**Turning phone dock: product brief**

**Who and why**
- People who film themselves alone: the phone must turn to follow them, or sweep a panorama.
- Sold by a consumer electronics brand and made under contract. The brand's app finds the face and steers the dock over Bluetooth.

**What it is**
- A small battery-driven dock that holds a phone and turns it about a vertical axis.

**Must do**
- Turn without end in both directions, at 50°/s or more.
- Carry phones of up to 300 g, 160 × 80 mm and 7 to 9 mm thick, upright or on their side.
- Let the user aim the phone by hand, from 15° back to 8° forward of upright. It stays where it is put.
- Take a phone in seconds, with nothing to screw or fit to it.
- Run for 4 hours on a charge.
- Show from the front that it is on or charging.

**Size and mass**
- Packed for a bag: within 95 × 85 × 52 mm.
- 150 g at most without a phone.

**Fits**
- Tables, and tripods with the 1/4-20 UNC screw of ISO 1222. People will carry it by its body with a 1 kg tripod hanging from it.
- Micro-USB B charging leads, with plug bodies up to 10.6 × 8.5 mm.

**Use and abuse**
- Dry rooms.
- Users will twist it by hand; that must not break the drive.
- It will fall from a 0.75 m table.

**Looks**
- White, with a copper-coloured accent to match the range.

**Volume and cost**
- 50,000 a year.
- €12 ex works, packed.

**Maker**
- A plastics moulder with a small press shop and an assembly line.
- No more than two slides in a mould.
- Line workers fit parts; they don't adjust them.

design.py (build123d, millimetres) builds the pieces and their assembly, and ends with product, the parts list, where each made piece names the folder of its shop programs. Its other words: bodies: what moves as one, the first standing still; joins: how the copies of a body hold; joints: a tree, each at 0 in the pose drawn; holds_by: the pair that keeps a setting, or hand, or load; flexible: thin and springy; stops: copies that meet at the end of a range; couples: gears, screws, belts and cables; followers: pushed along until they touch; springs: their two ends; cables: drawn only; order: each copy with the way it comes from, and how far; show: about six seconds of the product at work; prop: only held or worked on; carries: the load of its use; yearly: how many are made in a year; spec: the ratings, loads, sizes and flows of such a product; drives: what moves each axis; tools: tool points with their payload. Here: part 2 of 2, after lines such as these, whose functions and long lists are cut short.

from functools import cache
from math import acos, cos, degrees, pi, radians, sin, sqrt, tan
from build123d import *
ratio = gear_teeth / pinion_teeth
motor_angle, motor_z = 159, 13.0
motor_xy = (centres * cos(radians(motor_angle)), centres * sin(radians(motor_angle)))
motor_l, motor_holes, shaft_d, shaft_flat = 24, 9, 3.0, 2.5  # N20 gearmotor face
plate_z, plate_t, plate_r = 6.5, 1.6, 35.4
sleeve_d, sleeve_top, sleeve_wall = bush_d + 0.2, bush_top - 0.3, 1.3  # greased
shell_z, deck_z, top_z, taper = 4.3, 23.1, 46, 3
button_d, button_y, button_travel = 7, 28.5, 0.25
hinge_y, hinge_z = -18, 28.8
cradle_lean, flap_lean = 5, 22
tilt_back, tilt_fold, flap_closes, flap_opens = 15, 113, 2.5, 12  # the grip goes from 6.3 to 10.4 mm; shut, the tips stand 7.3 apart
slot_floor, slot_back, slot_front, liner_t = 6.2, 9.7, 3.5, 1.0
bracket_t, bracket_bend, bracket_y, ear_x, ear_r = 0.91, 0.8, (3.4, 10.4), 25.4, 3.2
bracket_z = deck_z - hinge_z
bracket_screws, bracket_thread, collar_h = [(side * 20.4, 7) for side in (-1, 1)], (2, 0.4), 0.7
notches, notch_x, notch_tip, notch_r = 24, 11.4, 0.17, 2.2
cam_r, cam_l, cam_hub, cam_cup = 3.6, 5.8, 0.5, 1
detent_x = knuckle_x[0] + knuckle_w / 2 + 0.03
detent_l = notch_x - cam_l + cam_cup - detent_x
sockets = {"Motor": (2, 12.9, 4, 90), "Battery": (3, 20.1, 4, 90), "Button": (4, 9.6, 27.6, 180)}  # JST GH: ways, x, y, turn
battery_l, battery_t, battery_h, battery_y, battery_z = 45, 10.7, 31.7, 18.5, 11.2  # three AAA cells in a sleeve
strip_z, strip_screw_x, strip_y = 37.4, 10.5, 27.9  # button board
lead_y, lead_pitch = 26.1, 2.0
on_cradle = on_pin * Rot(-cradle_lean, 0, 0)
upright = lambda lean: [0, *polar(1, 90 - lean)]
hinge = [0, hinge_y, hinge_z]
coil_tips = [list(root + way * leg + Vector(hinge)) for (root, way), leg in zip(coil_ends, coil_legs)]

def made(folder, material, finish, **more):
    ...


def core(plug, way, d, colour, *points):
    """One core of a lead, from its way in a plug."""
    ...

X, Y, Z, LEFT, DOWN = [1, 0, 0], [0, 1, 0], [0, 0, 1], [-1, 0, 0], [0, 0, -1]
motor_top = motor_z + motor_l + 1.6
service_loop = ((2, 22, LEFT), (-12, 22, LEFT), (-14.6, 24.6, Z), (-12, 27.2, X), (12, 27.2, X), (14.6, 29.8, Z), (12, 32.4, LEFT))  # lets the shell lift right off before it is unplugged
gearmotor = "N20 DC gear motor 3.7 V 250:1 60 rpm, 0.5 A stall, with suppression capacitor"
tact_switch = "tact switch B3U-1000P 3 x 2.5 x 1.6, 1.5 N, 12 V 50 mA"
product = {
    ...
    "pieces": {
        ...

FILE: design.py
        "Fixed gear": made("fixed_gear", "acetal (POM)", "white plastic"),
        "Retainer": made("retainer", "acetal (POM)", "white plastic"),
        "Keeper washer": made("keeper_washer", "steel DC01", "zinc steel"),
        "Chassis": made("chassis", "ABS", "#3a3c3e plastic"),
        "Pinion": made("pinion", "PA6", "#e8e2cf plastic"),
        "Main board": made("main_board", "FR4", "green plastic"),
        "Button board": made("button_board", "FR4", "green plastic"),
        "Shell": made("shell", "ABS", "#f4f6f7 plastic"),
        "Battery pad": made("battery_pad", "foam", "black foam"),
        "Light guide": made("light_guide", "PC", "#9fb0ba plastic"),
        "Power button": made("power_button", "PC", "#cfd6da plastic"),
        "Hinge bracket": made("hinge_bracket", "steel DC01", "blackened steel", threads=[
            {"male": False, "d": bracket_thread[0], "pitch": bracket_thread[1], "from": [x, y, bracket_z - collar_h], "to": [x, y, bracket_z + bracket_t]} for x, y in bracket_screws]),
        "Hinge pin": made("hinge_pin", "stainless steel 304", "stainless steel"),
        "Detent ring": made("detent_ring", "PA6", "black plastic"),
        "Detent cam": made("detent_cam", "acetal (POM)", "black plastic"),
        "Detent spring": made("detent_spring", "spring steel", "blackened steel"),
        "Flap spring": made("flap_spring", "spring steel", "blackened steel"),
        "Cradle": made("cradle", "PC-ABS", "#17191a plastic"),
        "Slot liner": made("slot_liner", "silicone", "black rubber"),
        "Flap": made("flap", "PC-ABS", "#383d3f plastic"),
        "Flap border": made("flap_border", "TPE", "#101314 rubber"),
        "Wave washer": {"bought": "wave spring washer for a 24 mm bearing, 18 x 24 x 0.15, three waves, 1.8 high when free, 10 N/mm", "material": "spring steel", "finish": "blackened steel", "grams": 0.25, "flexible": True},
        "Centre screw": {"bought": "TAPPING 2.2x6.5"},
        "Board screw": {"bought": "TAPPING 2.2x6.5"},
        "Shell screw": {"bought": "TAPPING 2.2x6.5"},
        "Motor screw": {"bought": "ISO7045 M1.6x3"},  # with a nylon locking patch
        "Bracket screw": {"bought": "ISO7045 M2x3"},  # with a nylon locking patch
        "Gearmotor": {"bought": gearmotor, "material": "steel", "finish": "steel", "grams": 9.5,
                      "threads": [{"male": False, "d": 1.6, "pitch": 0.35, "from": [x, 0, 0], "to": [x, 0, 2.4]} for x in (-motor_holes / 2, motor_holes / 2)]},
        "Motor shaft": {"bought": gearmotor, "material": "steel", "finish": "steel", "grams": 0.7},
        "Battery": {"bought": "NiMH battery pack 3 x AAA, 3.6 V 0.8 Ah, with thermistor and resettable fuse", "finish": "#2f7d4a plastic", "grams": 38},
        "USB socket": {"bought": "micro-USB B socket 5 V 1.8 A with through-hole legs", "finish": "steel", "grams": 0.3},
        **{f"{name} socket": {"bought": f"JST GH socket, {ways} ways, 1 A", "finish": "#ece6d4 plastic", "grams": 0.2} for name, (ways, *_) in sockets.items()},
        **{f"{name} plug": {"bought": f"JST GH latching plug, {ways} ways, 1 A", "finish": "white plastic", "grams": 0.1} for name, (ways, *_) in sockets.items()},
        "Tact switch": {"bought": tact_switch, "finish": "steel", "grams": 0.03},
        "Switch plunger": {"bought": tact_switch, "finish": "black plastic", "grams": 0.01},
        "Phone": {"bought": "smartphone", "prop": True, "finish": "#0e0d0b plastic", "grams": 42},
        "Phone screen": {"bought": "smartphone", "prop": True, "finish": "#d9d6e2 plastic", "grams": 3},
    },
    "bodies": {
        "base": ["Base-1"],  # with the fixed gear, which rides over its ramps at 0.18 N m if the body is forced round
        "body": ["Chassis-1", "Shell-1", "Gearmotor-1", "Motor screw-1", "Motor screw-2", "Main board-1", "USB socket-1", "Battery-1", "Battery pad-1", "Light guide-1", "Button board-1",
                 "Tact switch-1", "Hinge bracket-1", "Bracket screw-1", "Bracket screw-2", "Hinge pin-1", "Detent ring-1",
                 *[f"{name} {part}-1" for name in sockets for part in ("socket", "plug")],
                 *[f"Board screw-{k}" for k in range(1, 6)], *[f"Shell screw-{k}" for k in range(1, 5)]],
        "pinion": ["Motor shaft-1", "Pinion-1"],
        "cradle": ["Cradle-1", "Slot liner-1", "Flap spring-1", "Phone-1", "Phone screen-1"],
        "flap": ["Flap-1", "Flap border-1"],
        "cam": ["Detent cam-1", "Detent spring-1"],
        "button": ["Power button-1", "Switch plunger-1"],  # the button only stands on the plunger
    },
    "joins": [
        ["Foot ring-1", "Base-1", "glue"], ["Battery pad-1", "Shell-1", "glue"],  # self-adhesive; the ring peels off over the screw holes
        ["Base-1", "Tripod nut-1", "overmould"],
        ["Pinion-1", "Motor shaft-1", "press"],  # driven by the flat; the base's floor keeps it in mesh
        ["Hinge pin-1", "Hinge bracket-1", "press"], ["Detent ring-1", "Hinge pin-1", "press"],  # knurled, so neither has play
        ["Light guide-1", "Shell-1", "press"],
        ["USB socket-1", "Main board-1", "solder"], ["Tact switch-1", "Button board-1", "solder"],
        *[[f"{name} socket-1", "Main board-1", "solder"] for name in sockets],
        *[[f"{name} plug-1", f"{name} socket-1", "press"] for name in sockets],  # latched
        ["Flap border-1", "Flap-1", "overmould"], ["Slot liner-1", "Cradle-1", "snap"], ["Phone-1", "Slot liner-1", "rests"],
    ],
    "joints": [
        {"name": "pan", "type": "hinge", "on": "base", "moves": "body", "at": [0, 0, (plate_z + sleeve_top) / 2], "axis": Z},
        {"name": "pinion", "type": "hinge", "on": "body", "moves": "pinion", "at": [*motor_xy, motor_z], "axis": Z},
        {"name": "tilt", "type": "hinge", "on": "body", "moves": "cradle", "at": hinge, "axis": X, "range": [-tilt_back, tilt_fold], "holds_by": ["Detent cam-1", "Detent ring-1"]},
        {"name": "flap", "type": "hinge", "on": "cradle", "moves": "flap", "at": hinge, "axis": X, "range": [-flap_closes, flap_opens]},
        {"name": "detent", "type": "slide", "on": "cradle", "moves": "cam", "at": [notch_x - cam_l / 2, hinge_y, hinge_z], "axis": LEFT, "range": [0, 0.5]},
        {"name": "power", "type": "slide", "on": "body", "moves": "button", "at": [0, button_y, top_z - 1], "axis": DOWN, "range": [0, button_travel]},
    ],
    "stops": [
        {"joint": "tilt", "at": -tilt_back, "between": ["Cradle-1", "Shell-1"]},
        {"joint": "tilt", "at": tilt_fold, "between": ["Flap border-1", "Shell-1"]},
        {"joint": "flap", "at": -flap_closes, "between": ["Flap-1", "Cradle-1"]},
        {"joint": "flap", "at": flap_opens, "between": ["Flap-1", "Cradle-1"]},
        {"joint": "power", "at": button_travel, "between": ["Switch plunger-1", "Tact switch-1"]},
    ],
    "couples": [{"follows": "pinion", "drive": "pan", "ratio": ratio, "between": ["Pinion-1", "Fixed gear-1"]}],
    "followers": [{"joint": "detent", "between": ["Detent cam-1", "Detent ring-1"], "toward": -1}],
    "springs": [
        {"copy": "Detent spring-1", "from": ["cam", [detent_x + detent_l, hinge_y, hinge_z]], "to": ["cradle", [detent_x, hinge_y, hinge_z]]},
        {"copy": "Flap spring-1", "from": ["cradle", coil_tips[0]], "to": ["flap", coil_tips[1]]},
    ],
    # 60 rpm and 17 mN m at the gearhead, through 5:1; the clutch under the fixed gear limits the peak.
    "drives": [{"joint": "pan", "by": ["Gearmotor-1", "Motor shaft-1"], "rated": 0.067, "peak": 0.15, "speed": 72}],
    "tools": [{"on": "Slot liner-1", "at": list((on_cradle * Pos(0, slot_back, slot_floor + 12)).position), "payload_kg": 0.3}],
    "carries": [{"on": ["Slot liner-1"], "newtons": 3}],
    # Rails
    #   VBUS, 5 V 1 A from the micro-USB socket: through a fuse to the NiMH charger, which gives a constant 0.17 A from 4.75 to 5.25 V
    #     and stops by itself after 6 h (1.0 Ah), or when the pack's thermistor is too warm.
    #   VBAT, 3.6 V 0.8 Ah from the NiMH pack by the three-core lead (plus, minus, thermistor), a keyed plug and a reverse guard: 0.5 A at stall.
    #   +3V3, 30 mA from the regulator: Bluetooth module, bridge logic and four lamps.
    # Loads and inputs
    #   Gearmotor: DRV8837 bridge (1.8 A) with a current shunt, by the two-core lead.
    #   Power button and its lamps: the module's pins, by the four-core lead; on a press, and while the charging lead is in, the firmware puts the bridge to sleep.
    #   No brake, encoder or fan; no lead crosses a joint.
    "cables": [
        *[core("Motor", k, 0.9, colour, ((8 - k, 5 + 1.6 * k, 31), (-0.6, 0.1, 0.8)), ((motor_xy[0] + x + 4, motor_xy[1] + 2 * k, motor_top + 3.6), LEFT), ((motor_xy[0] + x, motor_xy[1], motor_top), DOWN))
          for k, (x, colour) in enumerate(((4.2, "red"), (-4.2, "black")))],
        *[core("Battery", k, 0.9, colour, ((20.1, battery_y - battery_t / 2, 33 - 1.5 * k), Y)) for k, colour in enumerate(("red", "black", "yellow"))],
        *[core("Button", k, 0.8, colour, *[((x, 26 + 0.9 * k, z), heading) for x, z, heading in service_loop],
               ((lead_pitch * (k - 1.5), lead_y, strip_z), Z)) for k, colour in enumerate(("green", "white", "red", "black"))],
    ],
    "order": [
        {"put": ["Base-1"]},
        {"put": ["Tripod nut-1"], "from": DOWN, "travel": 10},  # it is moulded in
        {"put": ["Thrust washer-1"], "from": Z, "travel": 18},
        {"put": ["Fixed gear-1"], "from": Z, "travel": 18},
        {"put": ["Wave washer-1"], "from": Z, "travel": 18},
        {"put": ["Retainer-1"], "from": Z, "travel": 18},
        {"group": "drive", "steps": [
            {"put": ["Chassis-1"]},
            {"put": ["Gearmotor-1", "Motor shaft-1"], "from": Z, "travel": 35},
            {"put": ["Motor screw-1", "Motor screw-2"], "from": DOWN, "travel": 15},
            {"put": ["Pinion-1"], "from": DOWN, "travel": 12}]},
        {"put": ["@drive"], "from": Z, "travel": 20},
        {"put": ["Keeper washer-1"], "from": Z, "travel": 25},
        {"put": ["Centre screw-1"], "from": Z, "travel": 30},
        {"group": "main board", "steps": [
            {"put": ["Main board-1"]},
            {"put": ["USB socket-1", *[f"{name} socket-1" for name in sockets]], "from": Z, "travel": 10}]},
        {"put": ["@main board"], "from": Z, "travel": 35},
        {"put": [f"Board screw-{k}" for k in (1, 2, 3)], "from": Z, "travel": 35},
        {"put": ["Battery-1"], "from": Z, "travel": 30},
        {"put": ["Motor plug-1", "Battery plug-1"], "from": Z, "travel": 35},
        {"group": "button board", "steps": [{"put": ["Button board-1"]}, {"put": ["Tact switch-1", "Switch plunger-1"], "from": Z, "travel": 5}]},
        {"group": "flap", "steps": [{"put": ["Flap-1"]}, {"put": ["Flap border-1"], "from": upright(flap_lean), "travel": 25}]},  # the border is moulded on
        {"group": "detent", "steps": [{"put": ["Detent cam-1"]}, {"put": ["Detent ring-1"], "from": X, "travel": 5}, {"put": ["Detent spring-1"], "from": LEFT, "travel": 5}]},
        # The cradle lies on its back. The detent is squeezed into its seats, where its own spring holds it; the flap spring is slack until the pin is home.
        {"group": "holder", "steps": [
            {"put": ["Cradle-1"]},
            {"put": ["Slot liner-1"], "from": upright(cradle_lean - 90), "travel": 20},
            {"put": ["Flap spring-1"], "from": upright(cradle_lean - 90), "travel": 20},
            {"put": ["@detent"], "from": upright(cradle_lean - 90), "travel": 20},
            {"put": ["@flap"], "from": upright(flap_lean - 90), "travel": 20},
            {"put": ["Hinge bracket-1"], "from": DOWN, "travel": 15},
            {"put": ["Hinge pin-1"], "from": LEFT, "travel": 60}]},  # with the press's forked shim behind the right knuckle
        {"group": "top", "steps": [
            {"put": ["Shell-1"]},
            {"put": ["Light guide-1"], "path": [[0, 5, 0], [0, 0, -15]]},
            {"put": ["Battery pad-1", "Power button-1"], "from": DOWN, "travel": 45},
            {"put": ["@button board"], "from": DOWN, "travel": 40},
            {"put": ["Board screw-4", "Board screw-5"], "from": DOWN, "travel": 45},
            {"put": ["@holder"], "from": Z, "travel": 25},
            {"put": ["Bracket screw-1", "Bracket screw-2"], "from": DOWN, "travel": 25}]},
        {"put": ["Button plug-1"], "from": Z, "travel": 35},
        {"put": ["@top"], "from": Z, "travel": 45},
        {"put": [f"Shell screw-{k}" for k in range(1, 5)], "from": DOWN, "travel": 42},
        {"put": ["Foot ring-1"], "from": DOWN, "travel": 5},
        {"put": ["Phone-1", "Phone screen-1"], "from": upright(cradle_lean), "travel": 20},
    ],
    "show": [
        {"move": {"power": button_travel, "flap": flap_opens}, "seconds": 0.5},
        {"move": {"power": 0, "flap": 0}, "seconds": 0.5},
        {"move": {"tilt": -tilt_back}, "seconds": 0.5},
        {"move": {"pan": -50}, "seconds": 1},
        {"move": {"pan": 140}, "seconds": 3.2, "steady": True},
        {"move": {"tilt": 0}, "seconds": 0.5},
    ],
    "spec": {"grams": 133, "volts": 3.6, "watts": 0.5, "run_hours": 4, "mates": [["Tripod nut-1", "1/4-20"]]},
}
